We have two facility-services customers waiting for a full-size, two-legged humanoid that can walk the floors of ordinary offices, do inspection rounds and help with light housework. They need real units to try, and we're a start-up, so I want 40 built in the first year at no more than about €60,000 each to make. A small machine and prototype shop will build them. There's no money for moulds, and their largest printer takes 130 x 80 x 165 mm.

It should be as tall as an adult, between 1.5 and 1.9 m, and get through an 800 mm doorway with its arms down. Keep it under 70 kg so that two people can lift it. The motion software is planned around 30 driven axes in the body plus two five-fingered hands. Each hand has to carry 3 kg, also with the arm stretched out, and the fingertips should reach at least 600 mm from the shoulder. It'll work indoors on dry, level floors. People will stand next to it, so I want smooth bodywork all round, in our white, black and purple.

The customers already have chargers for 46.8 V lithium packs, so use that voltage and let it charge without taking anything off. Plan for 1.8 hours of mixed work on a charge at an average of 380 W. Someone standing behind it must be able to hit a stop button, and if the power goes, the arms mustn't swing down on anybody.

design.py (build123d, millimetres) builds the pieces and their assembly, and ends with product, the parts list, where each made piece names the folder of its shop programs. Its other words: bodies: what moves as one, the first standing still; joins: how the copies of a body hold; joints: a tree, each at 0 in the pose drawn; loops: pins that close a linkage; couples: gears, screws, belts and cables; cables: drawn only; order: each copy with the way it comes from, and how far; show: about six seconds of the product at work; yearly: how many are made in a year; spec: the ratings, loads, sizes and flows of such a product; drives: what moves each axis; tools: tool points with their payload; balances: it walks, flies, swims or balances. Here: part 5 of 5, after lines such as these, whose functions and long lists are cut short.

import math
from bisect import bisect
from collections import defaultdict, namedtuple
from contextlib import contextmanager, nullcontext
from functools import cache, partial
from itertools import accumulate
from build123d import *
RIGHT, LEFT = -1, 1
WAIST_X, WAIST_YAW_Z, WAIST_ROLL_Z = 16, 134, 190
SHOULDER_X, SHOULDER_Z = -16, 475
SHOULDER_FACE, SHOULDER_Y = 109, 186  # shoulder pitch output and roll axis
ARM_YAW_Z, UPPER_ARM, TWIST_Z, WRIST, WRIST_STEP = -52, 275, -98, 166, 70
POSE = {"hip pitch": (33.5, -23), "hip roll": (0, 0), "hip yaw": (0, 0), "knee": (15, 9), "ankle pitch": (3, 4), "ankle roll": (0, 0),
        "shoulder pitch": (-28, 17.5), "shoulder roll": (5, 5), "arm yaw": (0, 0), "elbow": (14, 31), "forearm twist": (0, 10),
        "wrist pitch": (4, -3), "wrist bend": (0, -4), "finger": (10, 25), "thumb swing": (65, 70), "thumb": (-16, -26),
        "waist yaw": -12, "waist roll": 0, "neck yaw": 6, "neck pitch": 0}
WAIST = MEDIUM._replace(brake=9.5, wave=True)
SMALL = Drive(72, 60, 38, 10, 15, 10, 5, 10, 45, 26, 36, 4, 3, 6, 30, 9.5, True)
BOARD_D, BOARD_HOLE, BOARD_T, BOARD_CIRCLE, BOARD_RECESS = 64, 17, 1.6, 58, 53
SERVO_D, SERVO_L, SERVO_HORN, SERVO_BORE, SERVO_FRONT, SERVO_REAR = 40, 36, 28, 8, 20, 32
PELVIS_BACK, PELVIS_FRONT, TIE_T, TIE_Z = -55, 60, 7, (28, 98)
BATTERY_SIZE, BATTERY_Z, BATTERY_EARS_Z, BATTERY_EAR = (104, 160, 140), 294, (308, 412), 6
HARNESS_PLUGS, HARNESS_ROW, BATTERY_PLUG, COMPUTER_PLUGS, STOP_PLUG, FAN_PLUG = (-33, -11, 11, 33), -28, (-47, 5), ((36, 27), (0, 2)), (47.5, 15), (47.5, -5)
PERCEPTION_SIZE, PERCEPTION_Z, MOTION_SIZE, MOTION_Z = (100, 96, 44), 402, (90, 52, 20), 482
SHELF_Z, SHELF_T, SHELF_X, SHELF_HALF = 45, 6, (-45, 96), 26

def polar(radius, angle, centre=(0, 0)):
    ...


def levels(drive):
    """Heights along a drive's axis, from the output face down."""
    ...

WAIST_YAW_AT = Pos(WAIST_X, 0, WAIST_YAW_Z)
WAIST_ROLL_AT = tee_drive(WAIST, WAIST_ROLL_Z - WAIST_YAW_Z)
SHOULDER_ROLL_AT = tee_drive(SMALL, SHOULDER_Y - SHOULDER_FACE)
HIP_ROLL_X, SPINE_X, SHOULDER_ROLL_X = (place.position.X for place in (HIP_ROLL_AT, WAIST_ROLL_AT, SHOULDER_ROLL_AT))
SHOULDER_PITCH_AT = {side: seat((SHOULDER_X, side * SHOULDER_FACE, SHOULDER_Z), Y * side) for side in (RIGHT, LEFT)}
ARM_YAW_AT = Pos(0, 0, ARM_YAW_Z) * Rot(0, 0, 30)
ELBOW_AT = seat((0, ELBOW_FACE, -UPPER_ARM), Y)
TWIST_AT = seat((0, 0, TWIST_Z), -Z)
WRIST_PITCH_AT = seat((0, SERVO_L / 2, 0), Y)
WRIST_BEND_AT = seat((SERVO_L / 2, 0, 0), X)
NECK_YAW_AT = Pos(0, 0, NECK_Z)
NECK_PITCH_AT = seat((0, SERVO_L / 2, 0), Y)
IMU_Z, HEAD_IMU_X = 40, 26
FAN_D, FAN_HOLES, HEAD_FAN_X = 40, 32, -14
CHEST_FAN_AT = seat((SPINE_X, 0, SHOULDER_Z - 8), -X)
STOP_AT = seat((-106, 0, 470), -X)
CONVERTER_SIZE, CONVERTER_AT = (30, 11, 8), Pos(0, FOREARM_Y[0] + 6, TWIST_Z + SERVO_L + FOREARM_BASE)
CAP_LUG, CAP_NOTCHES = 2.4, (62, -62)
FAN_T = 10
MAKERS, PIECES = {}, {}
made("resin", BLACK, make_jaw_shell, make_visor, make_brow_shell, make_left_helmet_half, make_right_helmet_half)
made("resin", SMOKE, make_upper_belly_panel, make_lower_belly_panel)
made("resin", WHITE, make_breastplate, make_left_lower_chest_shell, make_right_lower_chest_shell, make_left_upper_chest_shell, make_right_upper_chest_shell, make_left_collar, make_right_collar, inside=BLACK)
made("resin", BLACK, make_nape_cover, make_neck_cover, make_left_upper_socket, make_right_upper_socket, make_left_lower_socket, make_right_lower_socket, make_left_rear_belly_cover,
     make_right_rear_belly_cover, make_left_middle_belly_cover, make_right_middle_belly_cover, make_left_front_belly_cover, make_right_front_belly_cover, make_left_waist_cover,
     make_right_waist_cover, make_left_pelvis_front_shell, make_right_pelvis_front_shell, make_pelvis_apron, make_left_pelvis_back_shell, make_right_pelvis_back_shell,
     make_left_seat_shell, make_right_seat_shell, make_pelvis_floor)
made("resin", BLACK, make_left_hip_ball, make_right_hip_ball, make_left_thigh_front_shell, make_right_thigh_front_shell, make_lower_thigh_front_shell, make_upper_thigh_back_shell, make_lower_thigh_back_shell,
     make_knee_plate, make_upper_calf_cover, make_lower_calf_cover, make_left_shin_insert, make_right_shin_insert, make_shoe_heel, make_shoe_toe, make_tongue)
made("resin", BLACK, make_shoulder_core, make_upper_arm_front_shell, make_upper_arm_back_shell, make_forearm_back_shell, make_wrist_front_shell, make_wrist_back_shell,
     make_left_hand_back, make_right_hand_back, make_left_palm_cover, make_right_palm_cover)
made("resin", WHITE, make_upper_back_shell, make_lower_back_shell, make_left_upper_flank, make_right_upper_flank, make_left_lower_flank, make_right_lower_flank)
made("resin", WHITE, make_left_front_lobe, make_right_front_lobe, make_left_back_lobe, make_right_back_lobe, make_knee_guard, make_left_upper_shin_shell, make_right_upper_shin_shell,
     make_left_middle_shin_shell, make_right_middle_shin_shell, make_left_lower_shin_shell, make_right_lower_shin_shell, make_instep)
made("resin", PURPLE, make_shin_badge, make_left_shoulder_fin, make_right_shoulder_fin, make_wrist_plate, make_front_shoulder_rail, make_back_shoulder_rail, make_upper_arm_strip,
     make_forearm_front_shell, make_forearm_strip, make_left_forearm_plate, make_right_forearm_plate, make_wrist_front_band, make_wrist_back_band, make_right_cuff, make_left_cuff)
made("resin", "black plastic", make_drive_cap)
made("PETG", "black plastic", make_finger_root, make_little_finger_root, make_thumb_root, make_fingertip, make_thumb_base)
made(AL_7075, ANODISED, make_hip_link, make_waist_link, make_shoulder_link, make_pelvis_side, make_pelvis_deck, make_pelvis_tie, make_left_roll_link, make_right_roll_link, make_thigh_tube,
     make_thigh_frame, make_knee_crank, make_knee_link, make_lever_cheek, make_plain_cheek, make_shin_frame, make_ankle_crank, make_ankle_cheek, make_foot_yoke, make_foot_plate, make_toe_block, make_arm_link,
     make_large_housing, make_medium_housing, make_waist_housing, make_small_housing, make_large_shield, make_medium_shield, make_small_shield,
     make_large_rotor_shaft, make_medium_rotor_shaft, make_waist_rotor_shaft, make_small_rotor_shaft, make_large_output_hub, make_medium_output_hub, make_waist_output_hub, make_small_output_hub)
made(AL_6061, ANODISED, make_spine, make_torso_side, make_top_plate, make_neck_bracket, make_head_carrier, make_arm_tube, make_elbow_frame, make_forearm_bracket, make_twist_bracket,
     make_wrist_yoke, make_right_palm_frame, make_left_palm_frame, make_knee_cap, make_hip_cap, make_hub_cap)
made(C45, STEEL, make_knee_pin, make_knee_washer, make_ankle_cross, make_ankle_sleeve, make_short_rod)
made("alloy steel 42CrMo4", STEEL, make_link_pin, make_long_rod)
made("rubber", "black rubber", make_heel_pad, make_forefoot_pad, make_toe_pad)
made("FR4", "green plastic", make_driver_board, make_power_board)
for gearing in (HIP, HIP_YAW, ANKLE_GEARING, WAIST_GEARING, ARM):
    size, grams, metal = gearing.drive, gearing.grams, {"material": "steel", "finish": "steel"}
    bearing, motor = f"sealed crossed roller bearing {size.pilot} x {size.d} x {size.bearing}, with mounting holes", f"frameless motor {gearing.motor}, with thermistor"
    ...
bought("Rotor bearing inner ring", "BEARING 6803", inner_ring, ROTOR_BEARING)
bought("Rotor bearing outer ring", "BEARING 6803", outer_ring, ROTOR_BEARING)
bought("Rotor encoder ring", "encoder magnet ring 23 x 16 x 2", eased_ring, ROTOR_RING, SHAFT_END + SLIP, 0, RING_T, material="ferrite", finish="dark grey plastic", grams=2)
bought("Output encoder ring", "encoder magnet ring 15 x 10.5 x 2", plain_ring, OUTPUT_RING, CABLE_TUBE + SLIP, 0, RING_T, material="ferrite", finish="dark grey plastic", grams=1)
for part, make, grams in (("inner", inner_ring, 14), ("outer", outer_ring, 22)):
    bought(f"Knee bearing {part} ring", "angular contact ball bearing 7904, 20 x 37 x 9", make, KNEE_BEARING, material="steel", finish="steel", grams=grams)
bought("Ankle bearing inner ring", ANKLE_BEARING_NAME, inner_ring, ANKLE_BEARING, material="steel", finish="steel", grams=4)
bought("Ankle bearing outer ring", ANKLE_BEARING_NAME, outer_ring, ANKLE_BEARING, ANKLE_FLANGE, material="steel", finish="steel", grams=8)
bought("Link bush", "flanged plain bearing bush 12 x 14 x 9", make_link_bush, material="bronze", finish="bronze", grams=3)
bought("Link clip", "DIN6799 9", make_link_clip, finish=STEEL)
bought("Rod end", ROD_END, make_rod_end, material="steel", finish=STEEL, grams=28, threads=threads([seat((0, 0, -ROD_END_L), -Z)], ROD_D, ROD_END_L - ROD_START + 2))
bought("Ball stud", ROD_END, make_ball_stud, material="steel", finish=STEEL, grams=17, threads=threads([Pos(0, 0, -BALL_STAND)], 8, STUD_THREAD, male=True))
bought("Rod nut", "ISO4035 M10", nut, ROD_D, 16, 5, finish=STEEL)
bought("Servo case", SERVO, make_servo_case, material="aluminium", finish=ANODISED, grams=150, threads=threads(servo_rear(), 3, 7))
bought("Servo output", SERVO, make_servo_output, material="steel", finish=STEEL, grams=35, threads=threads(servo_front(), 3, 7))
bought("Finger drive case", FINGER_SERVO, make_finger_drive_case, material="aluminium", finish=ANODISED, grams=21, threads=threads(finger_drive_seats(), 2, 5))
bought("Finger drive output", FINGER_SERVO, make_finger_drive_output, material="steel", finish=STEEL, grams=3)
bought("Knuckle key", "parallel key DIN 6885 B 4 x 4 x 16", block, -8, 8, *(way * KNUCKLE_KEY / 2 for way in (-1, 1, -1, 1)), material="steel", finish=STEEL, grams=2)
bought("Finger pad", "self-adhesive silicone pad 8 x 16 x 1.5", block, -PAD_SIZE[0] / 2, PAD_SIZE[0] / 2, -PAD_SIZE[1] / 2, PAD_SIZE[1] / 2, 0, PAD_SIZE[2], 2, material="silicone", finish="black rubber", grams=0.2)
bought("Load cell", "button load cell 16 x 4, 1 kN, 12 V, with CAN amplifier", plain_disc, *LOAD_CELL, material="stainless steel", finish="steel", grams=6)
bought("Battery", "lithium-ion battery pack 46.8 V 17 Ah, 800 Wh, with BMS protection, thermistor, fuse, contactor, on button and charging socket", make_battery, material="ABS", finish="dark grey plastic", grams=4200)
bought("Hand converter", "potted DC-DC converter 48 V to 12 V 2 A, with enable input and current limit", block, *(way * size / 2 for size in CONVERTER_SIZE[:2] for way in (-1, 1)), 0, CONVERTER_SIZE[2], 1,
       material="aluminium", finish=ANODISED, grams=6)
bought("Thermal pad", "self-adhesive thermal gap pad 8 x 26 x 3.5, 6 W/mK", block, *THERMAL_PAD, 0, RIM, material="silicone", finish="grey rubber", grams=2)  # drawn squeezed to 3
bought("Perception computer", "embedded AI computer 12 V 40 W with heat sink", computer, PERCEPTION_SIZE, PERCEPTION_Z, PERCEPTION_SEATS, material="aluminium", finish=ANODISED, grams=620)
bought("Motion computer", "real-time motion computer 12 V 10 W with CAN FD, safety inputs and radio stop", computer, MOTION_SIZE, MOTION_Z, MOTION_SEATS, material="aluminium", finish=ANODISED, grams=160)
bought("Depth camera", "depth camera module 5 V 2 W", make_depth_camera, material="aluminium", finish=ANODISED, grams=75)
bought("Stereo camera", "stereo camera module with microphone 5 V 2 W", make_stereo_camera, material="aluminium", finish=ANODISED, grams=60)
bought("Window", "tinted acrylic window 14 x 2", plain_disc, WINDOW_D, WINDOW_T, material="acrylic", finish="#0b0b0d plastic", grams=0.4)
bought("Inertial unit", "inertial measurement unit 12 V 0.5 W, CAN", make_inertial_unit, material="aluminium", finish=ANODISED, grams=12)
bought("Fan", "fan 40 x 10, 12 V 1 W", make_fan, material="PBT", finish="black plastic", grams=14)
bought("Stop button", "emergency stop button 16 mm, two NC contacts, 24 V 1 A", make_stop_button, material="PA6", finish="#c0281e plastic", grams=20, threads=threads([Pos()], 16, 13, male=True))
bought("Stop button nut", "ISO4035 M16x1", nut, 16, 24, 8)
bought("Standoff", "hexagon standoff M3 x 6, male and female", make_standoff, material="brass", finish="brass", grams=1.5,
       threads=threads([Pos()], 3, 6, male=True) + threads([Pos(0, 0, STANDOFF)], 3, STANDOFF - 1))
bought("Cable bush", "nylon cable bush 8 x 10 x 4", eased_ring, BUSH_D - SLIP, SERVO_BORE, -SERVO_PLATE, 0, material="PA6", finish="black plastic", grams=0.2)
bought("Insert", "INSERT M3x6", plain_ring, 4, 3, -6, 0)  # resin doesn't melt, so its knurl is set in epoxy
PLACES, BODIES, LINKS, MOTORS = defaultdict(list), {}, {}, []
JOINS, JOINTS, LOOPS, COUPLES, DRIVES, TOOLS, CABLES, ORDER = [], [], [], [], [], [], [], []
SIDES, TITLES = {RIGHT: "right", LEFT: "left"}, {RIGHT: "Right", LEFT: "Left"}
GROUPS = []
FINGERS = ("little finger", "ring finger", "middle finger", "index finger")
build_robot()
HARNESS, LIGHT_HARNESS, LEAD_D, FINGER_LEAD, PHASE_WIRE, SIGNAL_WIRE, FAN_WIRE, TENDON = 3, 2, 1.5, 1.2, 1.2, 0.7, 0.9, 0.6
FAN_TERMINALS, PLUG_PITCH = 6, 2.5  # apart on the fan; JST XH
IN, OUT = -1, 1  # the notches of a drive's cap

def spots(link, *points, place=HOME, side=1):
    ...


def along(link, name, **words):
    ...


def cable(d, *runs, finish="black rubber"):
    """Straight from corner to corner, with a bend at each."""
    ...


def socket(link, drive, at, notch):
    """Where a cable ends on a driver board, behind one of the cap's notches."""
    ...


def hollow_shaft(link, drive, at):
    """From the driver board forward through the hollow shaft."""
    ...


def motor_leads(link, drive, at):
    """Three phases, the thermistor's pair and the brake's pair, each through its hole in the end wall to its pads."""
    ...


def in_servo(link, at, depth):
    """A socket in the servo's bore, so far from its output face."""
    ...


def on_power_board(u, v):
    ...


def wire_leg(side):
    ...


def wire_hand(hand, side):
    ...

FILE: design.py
def wire_arm(side):
    torso, word = LINKS["torso"], SIDES[side]
    shoulder, swivel, upper, forearm, wrist, yoke, hand = (LINKS[f"{word} {name}"] for name in ("shoulder", "shoulder swivel", "upper arm", "forearm", "wrist", "wrist yoke", "hand"))
    tee = Pos(-SHOULDER_X, -side * SHOULDER_Y, -SHOULDER_Z) * SHOULDER_PITCH_AT[side]
    cable(HARNESS, on_power_board(side * HARNESS_PLUGS[-1], HARNESS_ROW), along(torso, "shoulder supply", side=side), socket(torso, SMALL, SHOULDER_PITCH_AT[side], side))
    cable(HARNESS, hollow_shaft(torso, SMALL, SHOULDER_PITCH_AT[side]), along(shoulder, "shoulder tee", place=tee), socket(shoulder, SMALL, tee * SHOULDER_ROLL_AT, IN))
    cable(HARNESS, hollow_shaft(shoulder, SMALL, tee * SHOULDER_ROLL_AT), along(swivel, "arm link"), hollow_shaft(upper, SMALL, ARM_YAW_AT)[::-1])
    cable(HARNESS, socket(upper, SMALL, ARM_YAW_AT, OUT), along(upper, "upper arm"), socket(upper, SMALL, ELBOW_AT, IN))
    cable(LIGHT_HARNESS, hollow_shaft(upper, SMALL, ELBOW_AT), along(forearm, "forearm"), in_servo(forearm, TWIST_AT, SERVO_L - 4))
    cable(LIGHT_HARNESS, in_servo(forearm, TWIST_AT, SERVO_L - 10), spots(wrist, (0, 0, SERVO_D / 2)))
    cable(LIGHT_HARNESS, in_servo(wrist, WRIST_PITCH_AT, SERVO_L - 10), along(yoke, "wrist yoke"), in_servo(hand, WRIST_BEND_AT, SERVO_L - 10))
    for x, colour in ((-2.4, "red plastic"), (2.4, "black plastic")):  # twin leads: 48 V and STO to the converter, 12 V back
        top, y = CONVERTER_AT.position.Z + CONVERTER_SIZE[2], CONVERTER_AT.position.Y
        cable(FINGER_LEAD, spots(forearm, (x, y, top), (x, y, top + 5), (x, 0, top + 5), (x, 0, TWIST_Z + SERVO_L - 4)), finish=colour)
    wire_hand(hand, side)


def wire_trunk():
    pelvis, waist, torso, neck, head = (LINKS[name] for name in ("pelvis", "waist", "torso", "neck", "head"))
    tee, shelf, rim = Pos(0, 0, WAIST_YAW_Z), SHELF_Z + SHELF_T, 0.46 * SERVO_D
    perception_low, perception_high, motion_low = PERCEPTION_Z - PERCEPTION_SIZE[1] / 2, PERCEPTION_Z + PERCEPTION_SIZE[1] / 2, MOTION_Z - MOTION_SIZE[1] / 2
    cable(4.5, on_power_board(*BATTERY_PLUG), along(torso, "battery"), spots(torso, (0, -62, BATTERY_Z)), finish="red plastic")
    cable(HARNESS, on_power_board(HARNESS_PLUGS[1], HARNESS_ROW), along(torso, "trunk"), hollow_shaft(waist, WAIST, tee * WAIST_ROLL_AT)[::-1])
    cable(HARNESS, socket(waist, WAIST, tee * WAIST_ROLL_AT, IN), along(waist, "waist tee", place=tee), hollow_shaft(pelvis, WAIST, WAIST_YAW_AT)[::-1])
    cable(LEAD_D, spots(pelvis, (PELVIS_FRONT + TIE_T + 8, 0, IMU_Z + 10)), along(pelvis, "pelvis sensor"), spots(pelvis, (*polar(20, -CAP_NOTCHES[0] + 12), levels(WAIST).board - BOARD_T - 2), place=WAIST_YAW_AT))
    cable(LIGHT_HARNESS, on_power_board(HARNESS_PLUGS[2], HARNESS_ROW), along(torso, "neck supply"), spots(torso, (rim, 8, 524)))
    cable(LEAD_D, spots(torso, (60, -44, perception_high)), along(torso, "camera line"), spots(torso, (rim, -8, 524)))
    cable(LIGHT_HARNESS, in_servo(torso, NECK_YAW_AT, SERVO_L - 10), along(neck, "neck"), in_servo(head, NECK_PITCH_AT, SERVO_L - 10))
    cable(LIGHT_HARNESS, in_servo(head, NECK_PITCH_AT, SERVO_L - 4), along(head, "head"), spots(head, (HEAD_IMU_X - 10, -6, shelf + 8)))
    cable(LEAD_D, spots(head, (HEAD_IMU_X + 10, 0, shelf + 8), (92, 0, shelf + 8)))
    cable(HARNESS, on_power_board(*COMPUTER_PLUGS[0]), along(torso, "perception supply"), spots(torso, (66, 36, perception_low)))
    cable(HARNESS, on_power_board(*COMPUTER_PLUGS[1]), along(torso, "motion supply"), spots(torso, (48, -MOTION_SIZE[0] / 2, MOTION_Z)))
    cable(HARNESS, spots(torso, (46, 20, perception_high), (46, 20, motion_low)))
    cable(HARNESS, spots(torso, (104, -20, 266)), along(torso, "depth line"), spots(torso, (70, -28, perception_low)))
    cable(LIGHT_HARNESS, spots(torso, (0, 0, -28), place=STOP_AT), along(torso, "stop"), on_power_board(*STOP_PLUG))
    for way, colour in ((-1, "red plastic"), (1, "black plastic")):  # each fan's pair
        y, beside = way * FAN_TERMINALS / 2, Pos(0, way * (FAN_WIRE / 2 + 0.1), 0)
        cable(FAN_WIRE, spots(head, (HEAD_IMU_X - 10, 4 + y, shelf + 6), (HEAD_FAN_X + FAN_D / 2, 4 + y, shelf + 6)), finish=colour)
        cable(FAN_WIRE, spots(torso, (SPINE_X - FAN_T / 2, y, CHEST_FAN_AT.position.Z - FAN_D / 2)), along(torso, "chest fan", place=beside), on_power_board(FAN_PLUG[0], FAN_PLUG[1] + way * PLUG_PITCH / 2), finish=colour)


def wire_robot():
    wire_trunk()
    for side in SIDES:
        wire_leg(side)
        wire_arm(side)
    for motor in MOTORS:
        motor_leads(*motor)


wire_robot()

def copies(piece):
    shape = MAKERS[piece]()
    return [place * shape for place in PLACES[piece]]


if __name__ == "__main__":
    assembly = Compound(children=[
        *copies("Jaw shell"),  # Jaw shell
        *copies("Visor"),  # Visor
        *copies("Brow shell"),  # Brow shell
        *copies("Left helmet half"),  # Left helmet half
        *copies("Right helmet half"),  # Right helmet half
        *copies("Upper belly panel"),  # Upper belly panel
        *copies("Lower belly panel"),  # Lower belly panel
        *copies("Breastplate"),  # Breastplate
        *copies("Left lower chest shell"),  # Left lower chest shell
        *copies("Right lower chest shell"),  # Right lower chest shell
        *copies("Left upper chest shell"),  # Left upper chest shell
        *copies("Right upper chest shell"),  # Right upper chest shell
        *copies("Left collar"),  # Left collar
        *copies("Right collar"),  # Right collar
        *copies("Nape cover"),  # Nape cover
        *copies("Neck cover"),  # Neck cover
        *copies("Left upper socket"),  # Left upper socket
        *copies("Right upper socket"),  # Right upper socket
        *copies("Left lower socket"),  # Left lower socket
        *copies("Right lower socket"),  # Right lower socket
        *copies("Left rear belly cover"),  # Left rear belly cover
        *copies("Right rear belly cover"),  # Right rear belly cover
        *copies("Left middle belly cover"),  # Left middle belly cover
        *copies("Right middle belly cover"),  # Right middle belly cover
        *copies("Left front belly cover"),  # Left front belly cover
        *copies("Right front belly cover"),  # Right front belly cover
        *copies("Left waist cover"),  # Left waist cover
        *copies("Right waist cover"),  # Right waist cover
        *copies("Left pelvis front shell"),  # Left pelvis front shell
        *copies("Right pelvis front shell"),  # Right pelvis front shell
        *copies("Pelvis apron"),  # Pelvis apron
        *copies("Left pelvis back shell"),  # Left pelvis back shell
        *copies("Right pelvis back shell"),  # Right pelvis back shell
        *copies("Left seat shell"),  # Left seat shell
        *copies("Right seat shell"),  # Right seat shell
        *copies("Pelvis floor"),  # Pelvis floor
        *copies("Left hip ball"),  # Left hip ball
        *copies("Right hip ball"),  # Right hip ball
        *copies("Left thigh front shell"),  # Left thigh front shell
        *copies("Right thigh front shell"),  # Right thigh front shell
        *copies("Lower thigh front shell"),  # Lower thigh front shell
        *copies("Upper thigh back shell"),  # Upper thigh back shell
        *copies("Lower thigh back shell"),  # Lower thigh back shell
        *copies("Knee plate"),  # Knee plate
        *copies("Upper calf cover"),  # Upper calf cover
        *copies("Lower calf cover"),  # Lower calf cover
        *copies("Left shin insert"),  # Left shin insert
        *copies("Right shin insert"),  # Right shin insert
        *copies("Shoe heel"),  # Shoe heel
        *copies("Shoe toe"),  # Shoe toe
        *copies("Tongue"),  # Tongue
        *copies("Shoulder core"),  # Shoulder core
        *copies("Upper arm front shell"),  # Upper arm front shell
        *copies("Upper arm back shell"),  # Upper arm back shell
        *copies("Forearm back shell"),  # Forearm back shell
        *copies("Wrist front shell"),  # Wrist front shell
        *copies("Wrist back shell"),  # Wrist back shell
        *copies("Left hand back"),  # Left hand back
        *copies("Right hand back"),  # Right hand back
        *copies("Left palm cover"),  # Left palm cover
        *copies("Right palm cover"),  # Right palm cover
        *copies("Upper back shell"),  # Upper back shell
        *copies("Lower back shell"),  # Lower back shell
        *copies("Left upper flank"),  # Left upper flank
        *copies("Right upper flank"),  # Right upper flank
        *copies("Left lower flank"),  # Left lower flank
        *copies("Right lower flank"),  # Right lower flank
        *copies("Left front lobe"),  # Left front lobe
        *copies("Right front lobe"),  # Right front lobe
        *copies("Left back lobe"),  # Left back lobe
        *copies("Right back lobe"),  # Right back lobe
        *copies("Knee guard"),  # Knee guard
        *copies("Left upper shin shell"),  # Left upper shin shell
        *copies("Right upper shin shell"),  # Right upper shin shell
        *copies("Left middle shin shell"),  # Left middle shin shell
        *copies("Right middle shin shell"),  # Right middle shin shell
        *copies("Left lower shin shell"),  # Left lower shin shell
        *copies("Right lower shin shell"),  # Right lower shin shell
        *copies("Instep"),  # Instep
        *copies("Shin badge"),  # Shin badge
        *copies("Left shoulder fin"),  # Left shoulder fin
        *copies("Right shoulder fin"),  # Right shoulder fin
        *copies("Wrist plate"),  # Wrist plate
        *copies("Front shoulder rail"),  # Front shoulder rail
        *copies("Back shoulder rail"),  # Back shoulder rail
        *copies("Upper arm strip"),  # Upper arm strip
        *copies("Forearm front shell"),  # Forearm front shell
        *copies("Forearm strip"),  # Forearm strip
        *copies("Left forearm plate"),  # Left forearm plate
        *copies("Right forearm plate"),  # Right forearm plate
        *copies("Wrist front band"),  # Wrist front band
        *copies("Wrist back band"),  # Wrist back band
        *copies("Right cuff"),  # Right cuff
        *copies("Left cuff"),  # Left cuff
        *copies("Drive cap"),  # Drive cap
        *copies("Finger root"),  # Finger root
        *copies("Little finger root"),  # Little finger root
        *copies("Thumb root"),  # Thumb root
        *copies("Fingertip"),  # Fingertip
        *copies("Thumb base"),  # Thumb base
        *copies("Hip link"),  # Hip link
        *copies("Waist link"),  # Waist link
        *copies("Shoulder link"),  # Shoulder link
        *copies("Pelvis side"),  # Pelvis side
        *copies("Pelvis deck"),  # Pelvis deck
        *copies("Pelvis tie"),  # Pelvis tie
        *copies("Left roll link"),  # Left roll link
        *copies("Right roll link"),  # Right roll link
        *copies("Thigh tube"),  # Thigh tube
        *copies("Thigh frame"),  # Thigh frame
        *copies("Knee crank"),  # Knee crank
        *copies("Knee link"),  # Knee link
        *copies("Lever cheek"),  # Lever cheek
        *copies("Plain cheek"),  # Plain cheek
        *copies("Shin frame"),  # Shin frame
        *copies("Ankle crank"),  # Ankle crank
        *copies("Ankle cheek"),  # Ankle cheek
        *copies("Foot yoke"),  # Foot yoke
        *copies("Foot plate"),  # Foot plate
        *copies("Toe block"),  # Toe block
        *copies("Arm link"),  # Arm link
        *copies("Large housing"),  # Large housing
        *copies("Medium housing"),  # Medium housing
        *copies("Waist housing"),  # Waist housing
        *copies("Small housing"),  # Small housing
        *copies("Large shield"),  # Large shield
        *copies("Medium shield"),  # Medium shield
        *copies("Small shield"),  # Small shield
        *copies("Large rotor shaft"),  # Large rotor shaft
        *copies("Medium rotor shaft"),  # Medium rotor shaft
        *copies("Waist rotor shaft"),  # Waist rotor shaft
        *copies("Small rotor shaft"),  # Small rotor shaft
        *copies("Large output hub"),  # Large output hub
        *copies("Medium output hub"),  # Medium output hub
        *copies("Waist output hub"),  # Waist output hub
        *copies("Small output hub"),  # Small output hub
        *copies("Spine"),  # Spine
        *copies("Torso side"),  # Torso side
        *copies("Top plate"),  # Top plate
        *copies("Neck bracket"),  # Neck bracket
        *copies("Head carrier"),  # Head carrier
        *copies("Arm tube"),  # Arm tube
        *copies("Elbow frame"),  # Elbow frame
        *copies("Forearm bracket"),  # Forearm bracket
        *copies("Twist bracket"),  # Twist bracket
        *copies("Wrist yoke"),  # Wrist yoke
        *copies("Right palm frame"),  # Right palm frame
        *copies("Left palm frame"),  # Left palm frame
        *copies("Knee cap"),  # Knee cap
        *copies("Hip cap"),  # Hip cap
        *copies("Hub cap"),  # Hub cap
        *copies("Knee pin"),  # Knee pin
        *copies("Knee washer"),  # Knee washer
        *copies("Ankle cross"),  # Ankle cross
        *copies("Ankle sleeve"),  # Ankle sleeve
        *copies("Long rod"),  # Long rod
        *copies("Short rod"),  # Short rod
        *copies("Link pin"),  # Link pin
        *copies("Heel pad"),  # Heel pad
        *copies("Forefoot pad"),  # Forefoot pad
        *copies("Toe pad"),  # Toe pad
        *copies("Driver board"),  # Driver board
        *copies("Power board"),  # Power board
        *copies("Large bearing outer ring"),  # Large bearing outer ring
        *copies("Large bearing inner ring"),  # Large bearing inner ring
        *copies("Large reducer ring"),  # Large reducer ring
        *copies("Large reducer output"),  # Large reducer output
        *copies("Large reducer input"),  # Large reducer input
        *copies("Large stator"),  # Large stator
        *copies("Large rotor"),  # Large rotor
        *copies("Medium bearing outer ring"),  # Medium bearing outer ring
        *copies("Medium bearing inner ring"),  # Medium bearing inner ring
        *copies("Hip yaw reducer ring"),  # Hip yaw reducer ring
        *copies("Hip yaw reducer output"),  # Hip yaw reducer output
        *copies("Hip yaw reducer input"),  # Hip yaw reducer input
        *copies("Medium stator"),  # Medium stator
        *copies("Medium rotor"),  # Medium rotor
        *copies("Ankle reducer ring"),  # Ankle reducer ring
        *copies("Ankle reducer output"),  # Ankle reducer output
        *copies("Ankle reducer input"),  # Ankle reducer input
        *copies("Waist reducer ring"),  # Waist reducer ring
        *copies("Waist reducer output"),  # Waist reducer output
        *copies("Waist reducer input"),  # Waist reducer input
        *copies("Waist brake body"),  # Waist brake body
        *copies("Waist brake disc"),  # Waist brake disc
        *copies("Small bearing outer ring"),  # Small bearing outer ring
        *copies("Small bearing inner ring"),  # Small bearing inner ring
        *copies("Small reducer ring"),  # Small reducer ring
        *copies("Small reducer output"),  # Small reducer output
        *copies("Small reducer input"),  # Small reducer input
        *copies("Small stator"),  # Small stator
        *copies("Small rotor"),  # Small rotor
        *copies("Small brake body"),  # Small brake body
        *copies("Small brake disc"),  # Small brake disc
        *copies("Rotor bearing inner ring"),  # Rotor bearing inner ring
        *copies("Rotor bearing outer ring"),  # Rotor bearing outer ring
        *copies("Rotor encoder ring"),  # Rotor encoder ring
        *copies("Output encoder ring"),  # Output encoder ring
        *copies("Knee bearing inner ring"),  # Knee bearing inner ring
        *copies("Knee bearing outer ring"),  # Knee bearing outer ring
        *copies("Ankle bearing inner ring"),  # Ankle bearing inner ring
        *copies("Ankle bearing outer ring"),  # Ankle bearing outer ring
        *copies("Link bush"),  # Link bush
        *copies("Link clip"),  # Link clip
        *copies("Rod end"),  # Rod end
        *copies("Ball stud"),  # Ball stud
        *copies("Rod nut"),  # Rod nut
        *copies("Servo case"),  # Servo case
        *copies("Servo output"),  # Servo output
        *copies("Finger drive case"),  # Finger drive case
        *copies("Finger drive output"),  # Finger drive output
        *copies("Knuckle key"),  # Knuckle key
        *copies("Finger pad"),  # Finger pad
        *copies("Load cell"),  # Load cell
        *copies("Battery"),  # Battery
        *copies("Hand converter"),  # Hand converter
        *copies("Thermal pad"),  # Thermal pad
        *copies("Perception computer"),  # Perception computer
        *copies("Motion computer"),  # Motion computer
        *copies("Depth camera"),  # Depth camera
        *copies("Stereo camera"),  # Stereo camera
        *copies("Window"),  # Window
        *copies("Inertial unit"),  # Inertial unit
        *copies("Fan"),  # Fan
        *copies("Stop button"),  # Stop button
        *copies("Stop button nut"),  # Stop button nut
        *copies("Standoff"),  # Standoff
        *copies("Cable bush"),  # Cable bush
        *copies("Insert"),  # Insert
        *copies("Cap screw M3x8, thread lock"),  # Cap screw M3x8, thread lock
        *copies("Cap screw M4x40, thread lock"),  # Cap screw M4x40, thread lock
        *copies("Cap screw M2.5x8, thread lock"),  # Cap screw M2.5x8, thread lock
        *copies("Cap screw M5x16, thread lock"),  # Cap screw M5x16, thread lock
        *copies("Cap screw M4x35, thread lock"),  # Cap screw M4x35, thread lock
        *copies("Cap screw M5x25, thread lock"),  # Cap screw M5x25, thread lock
        *copies("Cap screw M6x30, thread lock"),  # Cap screw M6x30, thread lock
        *copies("Dowel 6x50"),  # Dowel 6x50
        *copies("Dowel 5x40"),  # Dowel 5x40
        *copies("Cap screw M5x35, thread lock"),  # Cap screw M5x35, thread lock
        *copies("Dowel 12x45"),  # Dowel 12x45
        *copies("Countersunk screw M5x12, thread lock"),  # Countersunk screw M5x12, thread lock
        *copies("Countersunk screw M3x12, thread lock"),  # Countersunk screw M3x12, thread lock
        *copies("Countersunk screw M5x16, thread lock"),  # Countersunk screw M5x16, thread lock
        *copies("Cap screw M6x25, thread lock"),  # Cap screw M6x25, thread lock
        *copies("Countersunk screw M5x30, thread lock"),  # Countersunk screw M5x30, thread lock
        *copies("Countersunk screw M4x12, thread lock"),  # Countersunk screw M4x12, thread lock
        *copies("Countersunk screw M5x35, thread lock"),  # Countersunk screw M5x35, thread lock
        *copies("Cap screw M6x40, thread lock"),  # Cap screw M6x40, thread lock
        *copies("Cap screw M3x30, thread lock"),  # Cap screw M3x30, thread lock
        *copies("Cap screw M5x12, thread lock"),  # Cap screw M5x12, thread lock
        *copies("Cap screw M3x16, thread lock"),  # Cap screw M3x16, thread lock
        *copies("Cap screw M3x6, thread lock"),  # Cap screw M3x6, thread lock
        *copies("Cap screw M3x12, thread lock"),  # Cap screw M3x12, thread lock
        *copies("Cap screw M5x30, thread lock"),  # Cap screw M5x30, thread lock
        *copies("Countersunk screw M3x10, thread lock"),  # Countersunk screw M3x10, thread lock
        *copies("Cap screw M4x12, thread lock"),  # Cap screw M4x12, thread lock
        *copies("Cap screw M4x25, thread lock"),  # Cap screw M4x25, thread lock
        *copies("Dowel 3x16"),  # Dowel 3x16
        *copies("Cap screw M2x8, thread lock"),  # Cap screw M2x8, thread lock
        *copies("Cap screw M2.5x6, thread lock"),  # Cap screw M2.5x6, thread lock
        *copies("Cap screw M2x6, thread lock"),  # Cap screw M2x6, thread lock
        *copies("Countersunk screw M3x8, thread lock"),  # Countersunk screw M3x8, thread lock
    ])

def move(seconds, angles):
    turns = {}
    for kind, angle in angles.items():
        if not isinstance(angle, tuple):
            turns[kind] = angle - POSE[kind]
            continue
        for word, to, drawn in zip(SIDES.values(), angle, POSE[kind]):
            turns |= {f"{word} {name}": to - drawn for name in (FINGERS if kind == "finger" else [kind])}
    return {"move": turns, "seconds": seconds}


def stride(lead):
    return {kind: POSE[kind][::-lead] for kind in ("hip pitch", "knee", "ankle pitch", "shoulder pitch", "elbow")} | {"waist yaw": -lead * POSE["waist yaw"]}


def passing(stance):
    legs = {"hip pitch": (22, 34), "knee": (42, 90), "ankle pitch": (22, 28)}
    return {kind: angles[::-stance] for kind, angles in legs.items()} | {"shoulder pitch": (-5, -5), "shoulder roll": (12, 12), "elbow": (20, 20), "waist yaw": 0}


STAND = {"hip pitch": (22, 22), "hip roll": (4, 4), "hip yaw": (-10, -10), "knee": (42, 42), "ankle pitch": (22, 22), "ankle roll": (-4, -4)}
REACH = {"shoulder pitch": (55, 55), "shoulder roll": (20, 20), "arm yaw": (-15, -15), "elbow": (45, 45), "wrist pitch": (-15, -15), "wrist bend": (15, 15), "finger": (0, 0),
         "thumb swing": (80, 80), "thumb": (-30, -30), "neck pitch": 20, "neck yaw": 0, "waist yaw": 0}
GRIP = {"finger": (22, 22), "thumb": (-22, -22), "wrist bend": (-10, -10)}
HAND_OVER = {"waist yaw": -40, "waist roll": 8, "neck yaw": -30, "neck pitch": -10, "shoulder pitch": (70, 40), "elbow": (25, 95), "forearm twist": (60, 30)}
SHOW = [move(0.5, passing(RIGHT)), move(0.5, stride(LEFT)), move(0.5, passing(LEFT)), move(0.5, stride(RIGHT)), move(0.5, passing(RIGHT)), move(1.2, STAND | REACH), move(0.7, GRIP), move(1.6, HAND_OVER)]

product = {
    "name": "Full-size biped humanoid robot",
    "yearly": 40,
    "pieces": PIECES,
    "bodies": BODIES,
    "joins": JOINS,
    "joints": JOINTS,
    "loops": LOOPS,
    "couples": COUPLES,
    "drives": DRIVES,
    "tools": TOOLS,
    # Supply, from the 46.8 V battery (on button, 40 A fuse and contactor in the pack; keyed XT60 plug, 2 x 4 mm2) through the power board:
    #   46.8 V, 20 A fuse: harness of 2 x 2.5 mm2, STO and CAN through both waist drives; it forks behind the waist yaw drive to the legs:
    #     hip pitch, roll, yaw, knee, upper and lower ankle drive, each with its own driver board, and on to the two load cells
    #   46.8 V, 10 A fuse each: the same harness to each arm's shoulder pitch, roll, yaw and elbow boards; 2 x 0.75 mm2 on to the hand's converter and the three wrist servos
    #   46.8 V, 5 A fuse: 2 x 0.75 mm2 to the two neck servos; the head's 12 V and the camera's micro-coax run with it
    #   12 V, 5 A, from the power board's converter: both computers, both fans, the head's inertial unit; the cameras take 5 V from the perception computer
    #   12 V, 2 A, from the converter in each forearm: that hand's six drives
    #   STO, 12 V, 0.2 A, through the stop button and the radio stop in series: enables all gate drivers, servos and hand converters; feeds load cells and the pelvis's inertial unit
    # Each driver board has its motor's three phases (64 A at most, for under a second) and thermistor, the brake's switch and both encoder chips; its heat goes
    # through the thermal pad into the housing. All report by CAN FD to the motion computer.
    "cables": CABLES,
    "order": GROUPS + ORDER,
    "balances": True,
    "show": SHOW,
    "spec": {"grams": 60000, "volts": 46.8, "watts": 380, "run_hours": 1.8},
}
